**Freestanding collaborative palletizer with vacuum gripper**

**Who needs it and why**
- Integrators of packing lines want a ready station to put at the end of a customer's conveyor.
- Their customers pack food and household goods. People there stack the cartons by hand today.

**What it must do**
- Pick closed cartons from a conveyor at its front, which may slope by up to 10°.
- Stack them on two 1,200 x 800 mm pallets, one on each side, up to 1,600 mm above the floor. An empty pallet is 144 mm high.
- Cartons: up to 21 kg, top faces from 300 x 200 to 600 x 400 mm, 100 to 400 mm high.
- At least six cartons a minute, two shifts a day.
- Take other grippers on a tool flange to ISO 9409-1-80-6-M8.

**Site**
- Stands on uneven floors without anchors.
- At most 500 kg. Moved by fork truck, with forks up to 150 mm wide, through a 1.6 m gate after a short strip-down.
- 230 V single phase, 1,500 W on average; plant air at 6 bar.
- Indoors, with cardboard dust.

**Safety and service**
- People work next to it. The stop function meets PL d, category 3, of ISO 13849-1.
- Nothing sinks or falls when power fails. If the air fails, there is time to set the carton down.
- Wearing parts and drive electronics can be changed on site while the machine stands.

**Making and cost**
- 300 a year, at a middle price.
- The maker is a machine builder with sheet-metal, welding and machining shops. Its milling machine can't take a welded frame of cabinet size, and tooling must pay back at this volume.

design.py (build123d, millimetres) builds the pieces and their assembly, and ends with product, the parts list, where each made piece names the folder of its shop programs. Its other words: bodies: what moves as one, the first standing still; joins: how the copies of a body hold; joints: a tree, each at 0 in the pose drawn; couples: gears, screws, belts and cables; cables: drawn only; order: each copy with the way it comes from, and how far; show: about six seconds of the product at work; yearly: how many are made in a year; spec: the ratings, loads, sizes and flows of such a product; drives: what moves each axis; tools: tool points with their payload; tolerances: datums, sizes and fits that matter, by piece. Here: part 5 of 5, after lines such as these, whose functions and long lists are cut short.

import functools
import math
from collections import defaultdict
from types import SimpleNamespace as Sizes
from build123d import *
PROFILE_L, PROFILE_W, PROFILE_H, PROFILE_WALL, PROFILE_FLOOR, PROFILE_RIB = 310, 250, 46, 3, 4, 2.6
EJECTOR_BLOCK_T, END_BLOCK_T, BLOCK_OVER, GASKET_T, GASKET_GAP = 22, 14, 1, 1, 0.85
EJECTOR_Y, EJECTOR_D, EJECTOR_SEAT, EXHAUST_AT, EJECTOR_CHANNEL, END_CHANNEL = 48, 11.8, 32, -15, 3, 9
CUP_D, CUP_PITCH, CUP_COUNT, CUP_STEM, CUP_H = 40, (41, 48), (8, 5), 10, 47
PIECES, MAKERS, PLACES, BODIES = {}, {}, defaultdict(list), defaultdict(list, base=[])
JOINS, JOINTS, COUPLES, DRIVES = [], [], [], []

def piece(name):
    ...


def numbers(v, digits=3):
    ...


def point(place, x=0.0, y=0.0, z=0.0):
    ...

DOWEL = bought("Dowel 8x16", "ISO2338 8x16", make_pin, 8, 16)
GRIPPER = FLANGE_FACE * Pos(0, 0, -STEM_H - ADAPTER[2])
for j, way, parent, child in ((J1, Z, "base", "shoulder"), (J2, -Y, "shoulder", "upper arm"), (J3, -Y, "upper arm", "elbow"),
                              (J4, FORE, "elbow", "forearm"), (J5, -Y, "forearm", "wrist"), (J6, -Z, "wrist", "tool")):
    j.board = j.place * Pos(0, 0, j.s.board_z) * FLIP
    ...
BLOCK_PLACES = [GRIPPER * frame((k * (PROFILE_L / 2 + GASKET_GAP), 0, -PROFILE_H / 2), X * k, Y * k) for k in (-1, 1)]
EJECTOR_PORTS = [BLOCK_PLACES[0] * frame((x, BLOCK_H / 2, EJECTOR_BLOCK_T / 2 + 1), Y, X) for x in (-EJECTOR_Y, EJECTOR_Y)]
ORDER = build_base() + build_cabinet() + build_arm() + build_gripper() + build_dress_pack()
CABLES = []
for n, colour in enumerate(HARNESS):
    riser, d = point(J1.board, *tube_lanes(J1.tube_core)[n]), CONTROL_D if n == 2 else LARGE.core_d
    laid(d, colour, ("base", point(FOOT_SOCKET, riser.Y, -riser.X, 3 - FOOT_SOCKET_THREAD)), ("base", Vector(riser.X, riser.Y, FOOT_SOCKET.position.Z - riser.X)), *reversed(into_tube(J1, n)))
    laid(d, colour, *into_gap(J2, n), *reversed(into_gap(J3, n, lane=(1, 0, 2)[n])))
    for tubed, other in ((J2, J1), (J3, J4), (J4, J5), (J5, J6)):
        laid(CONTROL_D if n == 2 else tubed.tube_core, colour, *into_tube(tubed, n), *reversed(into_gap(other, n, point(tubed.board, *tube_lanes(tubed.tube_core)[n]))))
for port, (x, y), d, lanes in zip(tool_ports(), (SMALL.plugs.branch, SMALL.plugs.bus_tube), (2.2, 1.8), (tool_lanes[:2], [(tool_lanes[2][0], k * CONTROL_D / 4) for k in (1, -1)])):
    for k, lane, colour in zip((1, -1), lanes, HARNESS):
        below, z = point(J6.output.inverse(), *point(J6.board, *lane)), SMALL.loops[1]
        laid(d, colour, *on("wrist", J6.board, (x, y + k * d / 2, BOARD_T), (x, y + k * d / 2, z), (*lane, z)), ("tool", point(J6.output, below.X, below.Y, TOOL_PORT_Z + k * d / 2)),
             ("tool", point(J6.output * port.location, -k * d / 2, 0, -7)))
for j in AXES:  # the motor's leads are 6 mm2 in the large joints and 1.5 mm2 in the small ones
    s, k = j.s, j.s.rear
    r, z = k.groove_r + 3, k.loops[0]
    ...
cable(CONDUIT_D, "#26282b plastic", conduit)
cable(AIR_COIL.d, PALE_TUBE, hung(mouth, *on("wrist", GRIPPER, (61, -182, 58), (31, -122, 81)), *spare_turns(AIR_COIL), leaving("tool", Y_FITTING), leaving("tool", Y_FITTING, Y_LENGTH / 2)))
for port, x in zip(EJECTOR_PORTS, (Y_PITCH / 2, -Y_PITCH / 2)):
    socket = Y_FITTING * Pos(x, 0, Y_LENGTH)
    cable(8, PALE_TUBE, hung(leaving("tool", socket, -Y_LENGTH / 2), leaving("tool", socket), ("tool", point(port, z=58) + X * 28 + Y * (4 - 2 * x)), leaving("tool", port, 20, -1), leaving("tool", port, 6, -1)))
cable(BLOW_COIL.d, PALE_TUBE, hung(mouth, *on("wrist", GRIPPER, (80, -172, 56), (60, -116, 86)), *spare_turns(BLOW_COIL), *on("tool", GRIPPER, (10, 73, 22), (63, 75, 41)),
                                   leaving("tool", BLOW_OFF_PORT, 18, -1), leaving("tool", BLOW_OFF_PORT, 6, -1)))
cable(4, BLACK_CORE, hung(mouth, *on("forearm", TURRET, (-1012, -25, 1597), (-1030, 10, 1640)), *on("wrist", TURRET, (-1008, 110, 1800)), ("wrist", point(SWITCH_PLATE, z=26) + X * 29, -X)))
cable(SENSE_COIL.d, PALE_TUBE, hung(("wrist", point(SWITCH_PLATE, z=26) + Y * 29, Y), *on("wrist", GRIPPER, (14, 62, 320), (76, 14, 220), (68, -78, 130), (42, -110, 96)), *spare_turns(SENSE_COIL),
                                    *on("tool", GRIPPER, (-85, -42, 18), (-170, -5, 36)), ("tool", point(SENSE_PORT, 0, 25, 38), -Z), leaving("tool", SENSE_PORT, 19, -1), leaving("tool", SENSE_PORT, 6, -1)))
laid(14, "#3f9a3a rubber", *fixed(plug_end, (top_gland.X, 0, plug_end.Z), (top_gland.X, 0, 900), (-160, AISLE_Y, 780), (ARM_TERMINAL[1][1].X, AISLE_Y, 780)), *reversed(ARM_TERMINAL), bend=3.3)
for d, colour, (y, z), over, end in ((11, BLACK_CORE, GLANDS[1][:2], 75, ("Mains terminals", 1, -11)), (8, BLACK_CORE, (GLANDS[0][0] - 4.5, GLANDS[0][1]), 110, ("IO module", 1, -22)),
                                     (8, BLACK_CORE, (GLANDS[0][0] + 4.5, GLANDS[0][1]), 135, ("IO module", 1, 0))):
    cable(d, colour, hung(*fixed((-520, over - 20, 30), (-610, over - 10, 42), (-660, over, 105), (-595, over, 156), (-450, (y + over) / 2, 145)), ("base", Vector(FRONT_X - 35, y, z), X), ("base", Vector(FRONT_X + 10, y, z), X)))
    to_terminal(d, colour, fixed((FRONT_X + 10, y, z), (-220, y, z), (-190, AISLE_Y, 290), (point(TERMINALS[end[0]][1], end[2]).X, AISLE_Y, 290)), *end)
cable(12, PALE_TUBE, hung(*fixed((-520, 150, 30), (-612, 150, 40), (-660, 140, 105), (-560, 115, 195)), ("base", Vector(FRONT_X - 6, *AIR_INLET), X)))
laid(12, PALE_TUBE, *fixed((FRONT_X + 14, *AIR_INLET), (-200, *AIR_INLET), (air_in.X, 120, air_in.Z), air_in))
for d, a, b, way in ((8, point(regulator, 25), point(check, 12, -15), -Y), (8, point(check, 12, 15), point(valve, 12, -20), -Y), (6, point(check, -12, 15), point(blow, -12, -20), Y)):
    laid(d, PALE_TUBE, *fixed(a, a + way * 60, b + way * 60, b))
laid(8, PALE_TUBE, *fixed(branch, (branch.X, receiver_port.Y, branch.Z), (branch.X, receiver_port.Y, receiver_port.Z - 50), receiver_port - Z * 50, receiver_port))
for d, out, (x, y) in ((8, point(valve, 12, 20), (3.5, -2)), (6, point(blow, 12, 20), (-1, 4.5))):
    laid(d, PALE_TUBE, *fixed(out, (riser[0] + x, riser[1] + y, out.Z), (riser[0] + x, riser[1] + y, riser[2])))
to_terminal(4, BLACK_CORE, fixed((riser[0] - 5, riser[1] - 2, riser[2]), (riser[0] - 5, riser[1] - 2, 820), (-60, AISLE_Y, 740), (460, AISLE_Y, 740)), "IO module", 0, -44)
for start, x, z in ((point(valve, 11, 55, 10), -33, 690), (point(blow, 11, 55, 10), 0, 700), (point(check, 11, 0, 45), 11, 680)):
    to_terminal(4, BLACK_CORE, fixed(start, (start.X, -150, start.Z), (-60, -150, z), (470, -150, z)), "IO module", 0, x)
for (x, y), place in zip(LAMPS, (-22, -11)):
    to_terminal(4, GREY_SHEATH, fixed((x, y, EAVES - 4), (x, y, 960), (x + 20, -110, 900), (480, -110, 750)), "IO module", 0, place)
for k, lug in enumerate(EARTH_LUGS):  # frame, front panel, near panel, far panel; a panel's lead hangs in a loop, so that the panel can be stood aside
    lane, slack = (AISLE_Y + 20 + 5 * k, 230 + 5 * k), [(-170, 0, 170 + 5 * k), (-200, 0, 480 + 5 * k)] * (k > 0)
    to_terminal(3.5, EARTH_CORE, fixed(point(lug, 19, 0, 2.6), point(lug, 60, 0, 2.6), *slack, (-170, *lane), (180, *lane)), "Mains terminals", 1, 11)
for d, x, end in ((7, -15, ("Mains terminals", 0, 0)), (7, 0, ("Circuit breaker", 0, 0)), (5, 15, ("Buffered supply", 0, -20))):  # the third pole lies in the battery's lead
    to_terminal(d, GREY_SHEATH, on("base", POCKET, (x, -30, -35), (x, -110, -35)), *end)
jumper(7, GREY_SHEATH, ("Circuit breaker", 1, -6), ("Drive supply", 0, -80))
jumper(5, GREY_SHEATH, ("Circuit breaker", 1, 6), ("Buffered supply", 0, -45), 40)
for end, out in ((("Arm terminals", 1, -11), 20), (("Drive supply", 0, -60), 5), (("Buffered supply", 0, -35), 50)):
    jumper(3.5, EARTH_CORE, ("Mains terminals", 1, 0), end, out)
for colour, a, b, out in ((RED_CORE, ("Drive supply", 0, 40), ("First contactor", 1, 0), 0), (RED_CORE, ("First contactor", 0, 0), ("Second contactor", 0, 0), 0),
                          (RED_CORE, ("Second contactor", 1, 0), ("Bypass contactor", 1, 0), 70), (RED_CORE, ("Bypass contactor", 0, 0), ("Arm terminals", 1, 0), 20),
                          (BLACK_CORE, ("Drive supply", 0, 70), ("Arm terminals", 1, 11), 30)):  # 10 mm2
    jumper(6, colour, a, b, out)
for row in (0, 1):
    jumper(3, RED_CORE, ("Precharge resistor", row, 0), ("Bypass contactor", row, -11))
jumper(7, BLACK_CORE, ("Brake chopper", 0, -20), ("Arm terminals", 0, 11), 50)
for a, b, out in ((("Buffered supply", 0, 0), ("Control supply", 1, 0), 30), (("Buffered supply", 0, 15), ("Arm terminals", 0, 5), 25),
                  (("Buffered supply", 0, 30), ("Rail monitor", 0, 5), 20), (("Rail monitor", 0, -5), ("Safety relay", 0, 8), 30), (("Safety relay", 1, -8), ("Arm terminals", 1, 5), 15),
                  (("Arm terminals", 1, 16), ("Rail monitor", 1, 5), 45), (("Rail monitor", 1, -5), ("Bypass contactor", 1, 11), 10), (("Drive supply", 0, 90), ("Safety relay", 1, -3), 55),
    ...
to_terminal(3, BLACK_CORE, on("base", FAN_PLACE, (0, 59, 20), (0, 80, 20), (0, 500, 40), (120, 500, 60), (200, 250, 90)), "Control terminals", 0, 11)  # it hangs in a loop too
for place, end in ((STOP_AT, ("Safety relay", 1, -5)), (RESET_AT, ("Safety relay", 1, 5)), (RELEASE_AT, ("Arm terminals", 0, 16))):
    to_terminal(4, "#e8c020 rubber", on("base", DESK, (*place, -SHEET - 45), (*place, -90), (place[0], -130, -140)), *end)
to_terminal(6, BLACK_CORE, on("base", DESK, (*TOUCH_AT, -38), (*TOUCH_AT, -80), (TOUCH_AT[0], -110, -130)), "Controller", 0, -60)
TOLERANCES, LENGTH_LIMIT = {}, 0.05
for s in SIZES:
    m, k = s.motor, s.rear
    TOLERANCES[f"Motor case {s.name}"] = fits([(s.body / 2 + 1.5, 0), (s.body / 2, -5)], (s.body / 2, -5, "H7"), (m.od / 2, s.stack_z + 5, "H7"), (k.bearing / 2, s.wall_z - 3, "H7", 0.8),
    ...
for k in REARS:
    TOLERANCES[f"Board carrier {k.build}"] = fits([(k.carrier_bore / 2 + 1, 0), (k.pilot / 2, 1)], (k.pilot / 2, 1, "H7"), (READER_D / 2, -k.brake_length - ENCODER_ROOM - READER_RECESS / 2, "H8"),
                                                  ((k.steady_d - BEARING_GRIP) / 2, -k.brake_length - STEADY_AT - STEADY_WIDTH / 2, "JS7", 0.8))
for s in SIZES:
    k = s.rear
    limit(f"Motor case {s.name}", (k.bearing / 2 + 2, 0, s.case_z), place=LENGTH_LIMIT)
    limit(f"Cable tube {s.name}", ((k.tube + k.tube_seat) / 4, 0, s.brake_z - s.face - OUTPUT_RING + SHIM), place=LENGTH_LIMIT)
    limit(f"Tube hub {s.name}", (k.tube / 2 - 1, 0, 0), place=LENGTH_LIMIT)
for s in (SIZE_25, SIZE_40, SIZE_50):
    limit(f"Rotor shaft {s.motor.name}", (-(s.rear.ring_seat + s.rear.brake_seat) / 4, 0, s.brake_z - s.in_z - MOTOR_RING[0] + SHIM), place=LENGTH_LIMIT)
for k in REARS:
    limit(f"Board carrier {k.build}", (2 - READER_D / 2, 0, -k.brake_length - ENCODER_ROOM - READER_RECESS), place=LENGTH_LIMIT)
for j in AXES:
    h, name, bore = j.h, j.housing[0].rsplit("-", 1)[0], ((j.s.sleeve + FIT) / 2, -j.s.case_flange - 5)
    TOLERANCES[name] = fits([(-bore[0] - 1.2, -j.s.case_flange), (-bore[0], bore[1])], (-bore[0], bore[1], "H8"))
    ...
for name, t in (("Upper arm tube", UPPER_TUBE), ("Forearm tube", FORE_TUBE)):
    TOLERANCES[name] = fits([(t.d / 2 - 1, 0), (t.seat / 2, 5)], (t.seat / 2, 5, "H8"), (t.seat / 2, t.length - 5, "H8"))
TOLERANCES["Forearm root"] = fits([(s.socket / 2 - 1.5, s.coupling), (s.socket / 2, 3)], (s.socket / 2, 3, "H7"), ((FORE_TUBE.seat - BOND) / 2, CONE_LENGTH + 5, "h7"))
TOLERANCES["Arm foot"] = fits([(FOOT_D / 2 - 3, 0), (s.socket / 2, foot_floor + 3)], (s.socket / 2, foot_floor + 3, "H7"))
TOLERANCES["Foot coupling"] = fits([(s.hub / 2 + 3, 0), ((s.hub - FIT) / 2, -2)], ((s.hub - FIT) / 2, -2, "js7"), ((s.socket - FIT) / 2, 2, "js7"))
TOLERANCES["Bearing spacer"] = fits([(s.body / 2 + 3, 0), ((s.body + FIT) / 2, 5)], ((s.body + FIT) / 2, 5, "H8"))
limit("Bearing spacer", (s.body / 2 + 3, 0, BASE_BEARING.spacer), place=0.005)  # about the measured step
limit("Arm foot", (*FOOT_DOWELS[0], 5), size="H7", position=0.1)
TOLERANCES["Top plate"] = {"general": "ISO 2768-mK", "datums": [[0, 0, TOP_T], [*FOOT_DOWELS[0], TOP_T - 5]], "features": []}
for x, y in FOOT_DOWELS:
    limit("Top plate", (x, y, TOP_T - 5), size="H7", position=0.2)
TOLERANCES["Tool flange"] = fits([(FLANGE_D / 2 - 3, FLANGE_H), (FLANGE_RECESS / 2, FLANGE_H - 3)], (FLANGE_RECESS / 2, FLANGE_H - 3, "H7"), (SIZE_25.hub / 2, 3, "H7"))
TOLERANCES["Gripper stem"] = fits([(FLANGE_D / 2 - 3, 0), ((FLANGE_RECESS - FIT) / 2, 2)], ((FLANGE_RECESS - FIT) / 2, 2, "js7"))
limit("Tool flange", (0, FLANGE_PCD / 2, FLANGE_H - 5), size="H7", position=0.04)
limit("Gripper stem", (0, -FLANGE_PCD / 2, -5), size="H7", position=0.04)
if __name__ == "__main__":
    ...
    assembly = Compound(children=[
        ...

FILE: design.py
        *[place * piece("Front panel") for place in PLACES["Front panel"]],  # Front panel
        *[place * piece("Air inlet") for place in PLACES["Air inlet"]],  # Air inlet
        *[place * piece("Button screw M4x8") for place in PLACES["Button screw M4x8"]],  # Button screw M4x8
        *[place * piece("Fan") for place in PLACES["Fan"]],  # Fan
        *[place * piece("Air filter") for place in PLACES["Air filter"]],  # Air filter
        *[place * piece("Near side panel") for place in PLACES["Near side panel"]],  # Near side panel
        *[place * piece("Stud M4x35") for place in PLACES["Stud M4x35"]],  # Stud M4x35
        *[place * piece("Button screw M5x8") for place in PLACES["Button screw M5x8"]],  # Button screw M5x8
        *[place * piece("Far side panel") for place in PLACES["Far side panel"]],  # Far side panel
        *[place * piece("Arm foot") for place in PLACES["Arm foot"]],  # Arm foot
        *[place * piece("Arm socket") for place in PLACES["Arm socket"]],  # Arm socket
        *[place * piece("Socket screw M10x25, thread lock") for place in PLACES["Socket screw M10x25, thread lock"]],  # Socket screw M10x25, thread lock
        *[place * piece("Shoulder housing") for place in PLACES["Shoulder housing"]],  # Shoulder housing
        *[place * piece("Reducer housing 40") for place in PLACES["Reducer housing 40"]],  # Reducer housing 40
        *[place * piece("Reducer output 40") for place in PLACES["Reducer output 40"]],  # Reducer output 40
        *[place * piece("Wave generator 40") for place in PLACES["Wave generator 40"]],  # Wave generator 40
        *[place * piece("Rotor shaft 115x25") for place in PLACES["Rotor shaft 115x25"]],  # Rotor shaft 115x25
        *[place * piece("Rotor 115x25") for place in PLACES["Rotor 115x25"]],  # Rotor 115x25
        *[place * piece("Bearing 6808 inner ring") for place in PLACES["Bearing 6808 inner ring"]],  # Bearing 6808 inner ring
        *[place * piece("Bearing 6808 outer ring") for place in PLACES["Bearing 6808 outer ring"]],  # Bearing 6808 outer ring
        *[place * piece("Socket screw M4x35, thread lock") for place in PLACES["Socket screw M4x35, thread lock"]],  # Socket screw M4x35, thread lock
        *[place * piece("Motor case 40") for place in PLACES["Motor case 40"]],  # Motor case 40
        *[place * piece("Wave spring 52") for place in PLACES["Wave spring 52"]],  # Wave spring 52
        *[place * piece("Stator 115x25") for place in PLACES["Stator 115x25"]],  # Stator 115x25
        *[place * piece("Windings 115x25") for place in PLACES["Windings 115x25"]],  # Windings 115x25
        *[place * piece("Brake large") for place in PLACES["Brake large"]],  # Brake large
        *[place * piece("Brake disc large") for place in PLACES["Brake disc large"]],  # Brake disc large
        *[place * piece("Socket screw M4x25, thread lock") for place in PLACES["Socket screw M4x25, thread lock"]],  # Socket screw M4x25, thread lock
        *[place * piece("Shim 36x45") for place in PLACES["Shim 36x45"]],  # Shim 36x45
        *[place * piece("Motor code ring large") for place in PLACES["Motor code ring large"]],  # Motor code ring large
        *[place * piece("Set screw M3x3, thread lock") for place in PLACES["Set screw M3x3, thread lock"]],  # Set screw M3x3, thread lock
        *[place * piece("Tube hub 40") for place in PLACES["Tube hub 40"]],  # Tube hub 40
        *[place * piece("Cable tube 40") for place in PLACES["Cable tube 40"]],  # Cable tube 40
        *[place * piece("Hub grommet large") for place in PLACES["Hub grommet large"]],  # Hub grommet large
        *[place * piece("Shim 25x35") for place in PLACES["Shim 25x35"]],  # Shim 25x35
        *[place * piece("Output code ring large") for place in PLACES["Output code ring large"]],  # Output code ring large
        *[place * piece("Board carrier large") for place in PLACES["Board carrier large"]],  # Board carrier large
        *[place * piece("Bearing 6705 inner ring") for place in PLACES["Bearing 6705 inner ring"]],  # Bearing 6705 inner ring
        *[place * piece("Bearing 6705 outer ring") for place in PLACES["Bearing 6705 outer ring"]],  # Bearing 6705 outer ring
        *[place * piece("Encoder reader") for place in PLACES["Encoder reader"]],  # Encoder reader
        *[place * piece("Socket screw M3x6, thread lock") for place in PLACES["Socket screw M3x6, thread lock"]],  # Socket screw M3x6, thread lock
        *[place * piece("Socket screw M4x40, thread lock") for place in PLACES["Socket screw M4x40, thread lock"]],  # Socket screw M4x40, thread lock
        *[place * piece("Gap pad large") for place in PLACES["Gap pad large"]],  # Gap pad large
        *[place * piece("Board spacer") for place in PLACES["Board spacer"]],  # Board spacer
        *[place * piece("Drive board large") for place in PLACES["Drive board large"]],  # Drive board large
        *[place * piece("Standoff M4x45") for place in PLACES["Standoff M4x45"]],  # Standoff M4x45
        *[place * piece("Bearing spacer") for place in PLACES["Bearing spacer"]],  # Bearing spacer
        *[place * piece("Base bearing inner ring") for place in PLACES["Base bearing inner ring"]],  # Base bearing inner ring
        *[place * piece("Base bearing outer ring") for place in PLACES["Base bearing outer ring"]],  # Base bearing outer ring
        *[place * piece("Socket screw M6x65, thread lock") for place in PLACES["Socket screw M6x65, thread lock"]],  # Socket screw M6x65, thread lock
        *[place * piece("Foot coupling") for place in PLACES["Foot coupling"]],  # Foot coupling
        *[place * piece("Socket screw M8x50, thread lock") for place in PLACES["Socket screw M8x50, thread lock"]],  # Socket screw M8x50, thread lock
        *[place * piece("Coupling flange 50") for place in PLACES["Coupling flange 50"]],  # Coupling flange 50
        *[place * piece("Upper arm root") for place in PLACES["Upper arm root"]],  # Upper arm root
        *[place * piece("Reducer housing 50") for place in PLACES["Reducer housing 50"]],  # Reducer housing 50
        *[place * piece("Reducer output 50") for place in PLACES["Reducer output 50"]],  # Reducer output 50
        *[place * piece("Wave generator 50") for place in PLACES["Wave generator 50"]],  # Wave generator 50
        *[place * piece("Rotor shaft 115x50") for place in PLACES["Rotor shaft 115x50"]],  # Rotor shaft 115x50
        *[place * piece("Rotor 115x50") for place in PLACES["Rotor 115x50"]],  # Rotor 115x50
        *[place * piece("Socket screw M4x60, thread lock") for place in PLACES["Socket screw M4x60, thread lock"]],  # Socket screw M4x60, thread lock
        *[place * piece("Motor case 50") for place in PLACES["Motor case 50"]],  # Motor case 50
        *[place * piece("Stator 115x50") for place in PLACES["Stator 115x50"]],  # Stator 115x50
        *[place * piece("Windings 115x50") for place in PLACES["Windings 115x50"]],  # Windings 115x50
        *[place * piece("Brake long") for place in PLACES["Brake long"]],  # Brake long
        *[place * piece("Brake disc long") for place in PLACES["Brake disc long"]],  # Brake disc long
        *[place * piece("Tube hub 50") for place in PLACES["Tube hub 50"]],  # Tube hub 50
        *[place * piece("Cable tube 50") for place in PLACES["Cable tube 50"]],  # Cable tube 50
        *[place * piece("Board carrier long") for place in PLACES["Board carrier long"]],  # Board carrier long
        *[place * piece("Socket screw M8x40, thread lock") for place in PLACES["Socket screw M8x40, thread lock"]],  # Socket screw M8x40, thread lock
        *[place * piece("Socket screw M8x25, thread lock") for place in PLACES["Socket screw M8x25, thread lock"]],  # Socket screw M8x25, thread lock
        *[place * piece("Joint band 50") for place in PLACES["Joint band 50"]],  # Joint band 50
        *[place * piece("Countersunk screw M8x20, thread lock") for place in PLACES["Countersunk screw M8x20, thread lock"]],  # Countersunk screw M8x20, thread lock
        *[place * piece("Countersunk screw M8x25, thread lock") for place in PLACES["Countersunk screw M8x25, thread lock"]],  # Countersunk screw M8x25, thread lock
        *[place * piece("Screw cover M8") for place in PLACES["Screw cover M8"]],  # Screw cover M8
        *[place * piece("Upper arm tube") for place in PLACES["Upper arm tube"]],  # Upper arm tube
        *[place * piece("Countersunk screw M6x12, thread lock") for place in PLACES["Countersunk screw M6x12, thread lock"]],  # Countersunk screw M6x12, thread lock
        *[place * piece("Coupling flange 40") for place in PLACES["Coupling flange 40"]],  # Coupling flange 40
        *[place * piece("Upper arm head") for place in PLACES["Upper arm head"]],  # Upper arm head
        *[place * piece("Socket screw M6x35, thread lock") for place in PLACES["Socket screw M6x35, thread lock"]],  # Socket screw M6x35, thread lock
        *[place * piece("Coupling flange 32") for place in PLACES["Coupling flange 32"]],  # Coupling flange 32
        *[place * piece("Elbow housing") for place in PLACES["Elbow housing"]],  # Elbow housing
        *[place * piece("Reducer housing 32") for place in PLACES["Reducer housing 32"]],  # Reducer housing 32
        *[place * piece("Reducer output 32") for place in PLACES["Reducer output 32"]],  # Reducer output 32
        *[place * piece("Wave generator 32") for place in PLACES["Wave generator 32"]],  # Wave generator 32
        *[place * piece("Rotor shaft 85x13") for place in PLACES["Rotor shaft 85x13"]],  # Rotor shaft 85x13
        *[place * piece("Rotor 85x13") for place in PLACES["Rotor 85x13"]],  # Rotor 85x13
        *[place * piece("Bearing 6805 inner ring") for place in PLACES["Bearing 6805 inner ring"]],  # Bearing 6805 inner ring
        *[place * piece("Bearing 6805 outer ring") for place in PLACES["Bearing 6805 outer ring"]],  # Bearing 6805 outer ring
        *[place * piece("Socket screw M3x25, thread lock") for place in PLACES["Socket screw M3x25, thread lock"]],  # Socket screw M3x25, thread lock
        *[place * piece("Motor case 32") for place in PLACES["Motor case 32"]],  # Motor case 32
        *[place * piece("Wave spring 37") for place in PLACES["Wave spring 37"]],  # Wave spring 37
        *[place * piece("Stator 85x13") for place in PLACES["Stator 85x13"]],  # Stator 85x13
        *[place * piece("Windings 85x13") for place in PLACES["Windings 85x13"]],  # Windings 85x13
        *[place * piece("Brake small") for place in PLACES["Brake small"]],  # Brake small
        *[place * piece("Brake disc small") for place in PLACES["Brake disc small"]],  # Brake disc small
        *[place * piece("Socket screw M3x20, thread lock") for place in PLACES["Socket screw M3x20, thread lock"]],  # Socket screw M3x20, thread lock
        *[place * piece("Shim 22x30") for place in PLACES["Shim 22x30"]],  # Shim 22x30
        *[place * piece("Motor code ring small") for place in PLACES["Motor code ring small"]],  # Motor code ring small
        *[place * piece("Tube hub 32") for place in PLACES["Tube hub 32"]],  # Tube hub 32
        *[place * piece("Cable tube 32") for place in PLACES["Cable tube 32"]],  # Cable tube 32
        *[place * piece("Hub grommet small") for place in PLACES["Hub grommet small"]],  # Hub grommet small
        *[place * piece("Shim 17x24") for place in PLACES["Shim 17x24"]],  # Shim 17x24
        *[place * piece("Output code ring small") for place in PLACES["Output code ring small"]],  # Output code ring small
        *[place * piece("Board carrier small") for place in PLACES["Board carrier small"]],  # Board carrier small
        *[place * piece("Bearing 6703 inner ring") for place in PLACES["Bearing 6703 inner ring"]],  # Bearing 6703 inner ring
        *[place * piece("Bearing 6703 outer ring") for place in PLACES["Bearing 6703 outer ring"]],  # Bearing 6703 outer ring
        *[place * piece("Socket screw M3x30, thread lock") for place in PLACES["Socket screw M3x30, thread lock"]],  # Socket screw M3x30, thread lock
        *[place * piece("Gap pad small") for place in PLACES["Gap pad small"]],  # Gap pad small
        *[place * piece("Drive board small") for place in PLACES["Drive board small"]],  # Drive board small
        *[place * piece("Socket screw M5x25, thread lock") for place in PLACES["Socket screw M5x25, thread lock"]],  # Socket screw M5x25, thread lock
        *[place * piece("Socket screw M5x20, thread lock") for place in PLACES["Socket screw M5x20, thread lock"]],  # Socket screw M5x20, thread lock
        *[place * piece("Joint band 40") for place in PLACES["Joint band 40"]],  # Joint band 40
        *[place * piece("Forearm root") for place in PLACES["Forearm root"]],  # Forearm root
        *[place * piece("Joint band 32") for place in PLACES["Joint band 32"]],  # Joint band 32
        *[place * piece("Countersunk screw M6x16, thread lock") for place in PLACES["Countersunk screw M6x16, thread lock"]],  # Countersunk screw M6x16, thread lock
        *[place * piece("Forearm tube") for place in PLACES["Forearm tube"]],  # Forearm tube
        *[place * piece("Countersunk screw M5x10, thread lock") for place in PLACES["Countersunk screw M5x10, thread lock"]],  # Countersunk screw M5x10, thread lock
        *[place * piece("Coupling flange 25") for place in PLACES["Coupling flange 25"]],  # Coupling flange 25
        *[place * piece("Forearm head") for place in PLACES["Forearm head"]],  # Forearm head
        *[place * piece("Reducer housing 25") for place in PLACES["Reducer housing 25"]],  # Reducer housing 25
        *[place * piece("Reducer output 25") for place in PLACES["Reducer output 25"]],  # Reducer output 25
        *[place * piece("Wave generator 25") for place in PLACES["Wave generator 25"]],  # Wave generator 25
        *[place * piece("Motor case 25") for place in PLACES["Motor case 25"]],  # Motor case 25
        *[place * piece("Tube hub 25") for place in PLACES["Tube hub 25"]],  # Tube hub 25
        *[place * piece("Cable tube 25") for place in PLACES["Cable tube 25"]],  # Cable tube 25
        *[place * piece("Standoff M4x20") for place in PLACES["Standoff M4x20"]],  # Standoff M4x20
        *[place * piece("Socket screw M4x20, thread lock") for place in PLACES["Socket screw M4x20, thread lock"]],  # Socket screw M4x20, thread lock
        *[place * piece("Socket screw M4x16, thread lock") for place in PLACES["Socket screw M4x16, thread lock"]],  # Socket screw M4x16, thread lock
        *[place * piece("Tool flange") for place in PLACES["Tool flange"]],  # Tool flange
        *[place * piece("Wrist housing") for place in PLACES["Wrist housing"]],  # Wrist housing
        *[place * piece("Tool socket") for place in PLACES["Tool socket"]],  # Tool socket
        *[place * piece("Guiding button") for place in PLACES["Guiding button"]],  # Guiding button
        *[place * piece("Joint band 25") for place in PLACES["Joint band 25"]],  # Joint band 25
        *[place * piece("Countersunk screw M5x12, thread lock") for place in PLACES["Countersunk screw M5x12, thread lock"]],  # Countersunk screw M5x12, thread lock
        *[place * piece("Shoulder cap seal") for place in PLACES["Shoulder cap seal"]],  # Shoulder cap seal
        *[place * piece("Harness grommet 26x5.5") for place in PLACES["Harness grommet 26x5.5"]],  # Harness grommet 26x5.5
        *[place * piece("Harness tie large") for place in PLACES["Harness tie large"]],  # Harness tie large
        *[place * piece("Shoulder cap") for place in PLACES["Shoulder cap"]],  # Shoulder cap
        *[place * piece("Sealing washer M4") for place in PLACES["Sealing washer M4"]],  # Sealing washer M4
        *[place * piece("Socket screw M4x10") for place in PLACES["Socket screw M4x10"]],  # Socket screw M4x10
        *[place * piece("Upper arm root cap seal") for place in PLACES["Upper arm root cap seal"]],  # Upper arm root cap seal
        *[place * piece("Upper arm root cap") for place in PLACES["Upper arm root cap"]],  # Upper arm root cap
        *[place * piece("Upper arm head cap seal") for place in PLACES["Upper arm head cap seal"]],  # Upper arm head cap seal
        *[place * piece("Harness grommet 26x3") for place in PLACES["Harness grommet 26x3"]],  # Harness grommet 26x3
        *[place * piece("Upper arm head cap") for place in PLACES["Upper arm head cap"]],  # Upper arm head cap
        *[place * piece("Elbow cap seal") for place in PLACES["Elbow cap seal"]],  # Elbow cap seal
        *[place * piece("Harness grommet 20x3") for place in PLACES["Harness grommet 20x3"]],  # Harness grommet 20x3
        *[place * piece("Harness tie small") for place in PLACES["Harness tie small"]],  # Harness tie small
        *[place * piece("Elbow cap") for place in PLACES["Elbow cap"]],  # Elbow cap
        *[place * piece("Wrist cap seal") for place in PLACES["Wrist cap seal"]],  # Wrist cap seal
        *[place * piece("Wrist cap") for place in PLACES["Wrist cap"]],  # Wrist cap
        *[place * piece("Standoff M4x30") for place in PLACES["Standoff M4x30"]],  # Standoff M4x30
        *[place * piece("Gripper stem") for place in PLACES["Gripper stem"]],  # Gripper stem
        *[place * piece("Socket screw M8x20, thread lock") for place in PLACES["Socket screw M8x20, thread lock"]],  # Socket screw M8x20, thread lock
        *[place * piece("Gripper plate") for place in PLACES["Gripper plate"]],  # Gripper plate
        *[place * piece("Countersunk screw M6x20, thread lock") for place in PLACES["Countersunk screw M6x20, thread lock"]],  # Countersunk screw M6x20, thread lock
        *[place * piece("Gripper profile") for place in PLACES["Gripper profile"]],  # Gripper profile
        *[place * piece("Gripper gasket") for place in PLACES["Gripper gasket"]],  # Gripper gasket
        *[place * piece("Ejector block") for place in PLACES["Ejector block"]],  # Ejector block
        *[place * piece("Socket screw M5x30, thread lock") for place in PLACES["Socket screw M5x30, thread lock"]],  # Socket screw M5x30, thread lock
        *[place * piece("End block") for place in PLACES["End block"]],  # End block
        *[place * piece("Ejector") for place in PLACES["Ejector"]],  # Ejector
        *[place * piece("Ejector flap") for place in PLACES["Ejector flap"]],  # Ejector flap
        *[place * piece("Air fitting") for place in PLACES["Air fitting"]],  # Air fitting
        *[place * piece("Sense fitting") for place in PLACES["Sense fitting"]],  # Sense fitting
        *[place * piece("Blow-off fitting") for place in PLACES["Blow-off fitting"]],  # Blow-off fitting
        *[place * piece("Silencer") for place in PLACES["Silencer"]],  # Silencer
        *[place * piece("Cup fitting") for place in PLACES["Cup fitting"]],  # Cup fitting
        *[place * piece("Suction cup") for place in PLACES["Suction cup"]],  # Suction cup
        *[place * piece("Socket screw M6x16, thread lock") for place in PLACES["Socket screw M6x16, thread lock"]],  # Socket screw M6x16, thread lock
        *[place * piece("Y fitting") for place in PLACES["Y fitting"]],  # Y fitting
        *[place * piece("Switch plate") for place in PLACES["Switch plate"]],  # Switch plate
        *[place * piece("Vacuum switch base") for place in PLACES["Vacuum switch base"]],  # Vacuum switch base
        *[place * piece("Vacuum switch") for place in PLACES["Vacuum switch"]],  # Vacuum switch
        *[place * piece("Socket screw M4x16") for place in PLACES["Socket screw M4x16"]],  # Socket screw M4x16
        *[place * piece("Socket screw M4x12, thread lock") for place in PLACES["Socket screw M4x12, thread lock"]],  # Socket screw M4x12, thread lock
        *[place * piece("Tube tie") for place in PLACES["Tube tie"]],  # Tube tie
        *[place * piece("Hose band 115") for place in PLACES["Hose band 115"]],  # Hose band 115
        *[place * piece("Conduit holder 115") for place in PLACES["Conduit holder 115"]],  # Conduit holder 115
        *[place * piece("Conduit clamp 115") for place in PLACES["Conduit clamp 115"]],  # Conduit clamp 115
        *[place * piece("Hose band 90") for place in PLACES["Hose band 90"]],  # Hose band 90
        *[place * piece("Conduit holder 90") for place in PLACES["Conduit holder 90"]],  # Conduit holder 90
        *[place * piece("Conduit clamp 90") for place in PLACES["Conduit clamp 90"]],  # Conduit clamp 90
        *[place * piece("Shelf post") for place in PLACES["Shelf post"]],  # Shelf post
        *[place * piece("Conduit shelf") for place in PLACES["Conduit shelf"]],  # Conduit shelf
        *[place * piece("Conduit nipple") for place in PLACES["Conduit nipple"]],  # Conduit nipple
        *[place * piece("Conduit fitting") for place in PLACES["Conduit fitting"]],  # Conduit fitting
        *[place * piece("Conduit grommet") for place in PLACES["Conduit grommet"]],  # Conduit grommet
        *[place * piece("Countersunk screw M6x45") for place in PLACES["Countersunk screw M6x45"]],  # Countersunk screw M6x45
        *[place * piece("Arm plug") for place in PLACES["Arm plug"]],  # Arm plug
    ])

product = {
    "name": "Cobot palletizer with vacuum gripper",
    "yearly": 300,
    "pieces": PIECES,
    "bodies": dict(BODIES),
    "joins": JOINS,
    "joints": JOINTS,
    "couples": COUPLES,
    "drives": DRIVES,
    "tools": [{"on": "Gripper profile-1", "at": numbers(point(GRIPPER, z=-PROFILE_H - CUP_STEM - CUP_H)), "payload_kg": 21}],
    # Supply rails:
    #   230 V 16 A   mains cord, terminals, main switch, breaker, to the drive supply and the buffered supply; earth to both, to the arm, and to a stud on the frame and on each panel
    #   48 V 63 A    drive supply, two contactors in series, bypass contactor with the precharge resistor across it, brake chopper, rail monitor, fuse, arm cable,
    #                then 10 mm2 from terminal to terminal of J1, J2 and J3; the controller keeps the sum under 3 kW
    #   48 V 25 A    from a fuse on J3's board, 2.5 mm2 to J4, J5 and J6
    #   48 V 1 A     logic: buffered supply, fuse, control cable; the six processors, gate drivers and encoders, which stay alive in a stop and for ten minutes of a power cut
    #   48 V 2 A     brakes: buffered supply, a contact of the rail monitor and two of the safety relay in series, or the release button across all three; fuse, control cable
    #   24 V 5 A     converter on the buffered supply, fused terminals: controller, safety relay, contactor coils, I/O module, touch panel, fan
    # The main switch's third pole cuts the battery, so a locked machine has no live rail.
    # The two contactors close on 4.8 A: the resistor charges the 3.6 mF of the links in 0.15 s. The safety relay feeds the bypass contactor's coil through the rail monitor's second contact,
    # so it closes 0.3 s after the rail is up, and opens in every stop; its mirror contact lies in the reset loop with those of the other two.
    # If the motors' rail fails, for whatever cause, the monitor cuts the brakes' rail at once, and the drive supply's DC-OK contact drops the safety relay, which then needs a reset.
    # In each joint, from its drive board: the motor (three phases and a thermistor), the brake, and the reader of both encoders (3.3 V).
    # Each brake's coil is clamped at 33 V, so that its current dies in a few milliseconds whichever switch opens. J2's brake holds 1,600 N m, 1.7 times its load.
    # The large board gives 47 A rms, and 70 A for two seconds (J2 takes 47 and 67); the small one 10 and 20 A (the wrist takes 7.5 and 16).
    # CAN runs in the control cable through all six boards; the last one feeds the tool socket through a 2 A fuse and reads the guiding button. The controller stores J6's turn.
    # The stop button opens both channels of the safety relay: the controller slows the arm, then the relay drops both contactors and cuts the brakes' rail, so they close whatever a board does.
    # The reset button clears it. While the release button is held, the joint chosen on the touch panel opens its brake, with its windings shorted, and can be pushed slowly by hand.
    # The I/O module switches both valves and both lamps, and reads the vacuum switch, the pressure switch and the two carton sensors.
    # Air: shut-off, filter regulator, non-return valve, receiver, air valve, ejectors. The air valve stays as it is without current, and the ejectors' flaps shut when they stop.
    # If the plant's air fails, the pressure switch has the carton set down, on the four seconds of air in the receiver. The blow-off valve lets a carton go.
    "cables": CABLES,
    "tolerances": TOLERANCES,
    "order": ORDER,
    "show": [{"move": {"J2": 16, "J3": 4, "J5": -20}, "seconds": 1},  # down onto the carton
             {"move": {"J2": -6, "J3": 4, "J5": 2}, "seconds": 0.8},
             {"move": {"J1": 92, "conduit swivel": 110, "J2": 0, "J3": 15, "J4": 12, "J5": -15, "J6": 92}, "seconds": 1.2},
             {"move": {"J2": 38, "J3": 14, "J4": 0, "J5": -52}, "seconds": 1},  # onto the near pallet
             {"move": {"J2": 0, "J3": 0, "J5": 0}, "seconds": 0.9},
             {"move": {"J1": -88, "conduit swivel": -105, "J2": 12, "J3": 10, "J5": -22, "J6": -88}, "seconds": 1.8},  # over the far pallet
             {"move": {"J1": 0, "conduit swivel": 0, "J2": 0, "J3": 0, "J5": 0, "J6": 0}, "seconds": 1}],
    "spec": {"grams": 370000,
             "volts": 230, "watts": 1500,
             "flows": [{"of": "air", "bar": 6, "in": numbers(point(EJECTOR_PORTS[0], z=3)), "out": numbers(point(BLOCK_PLACES[0], -EJECTOR_Y, EXHAUST_AT, EJECTOR_BLOCK_T + 5)), "bore": 1.5}]},
}
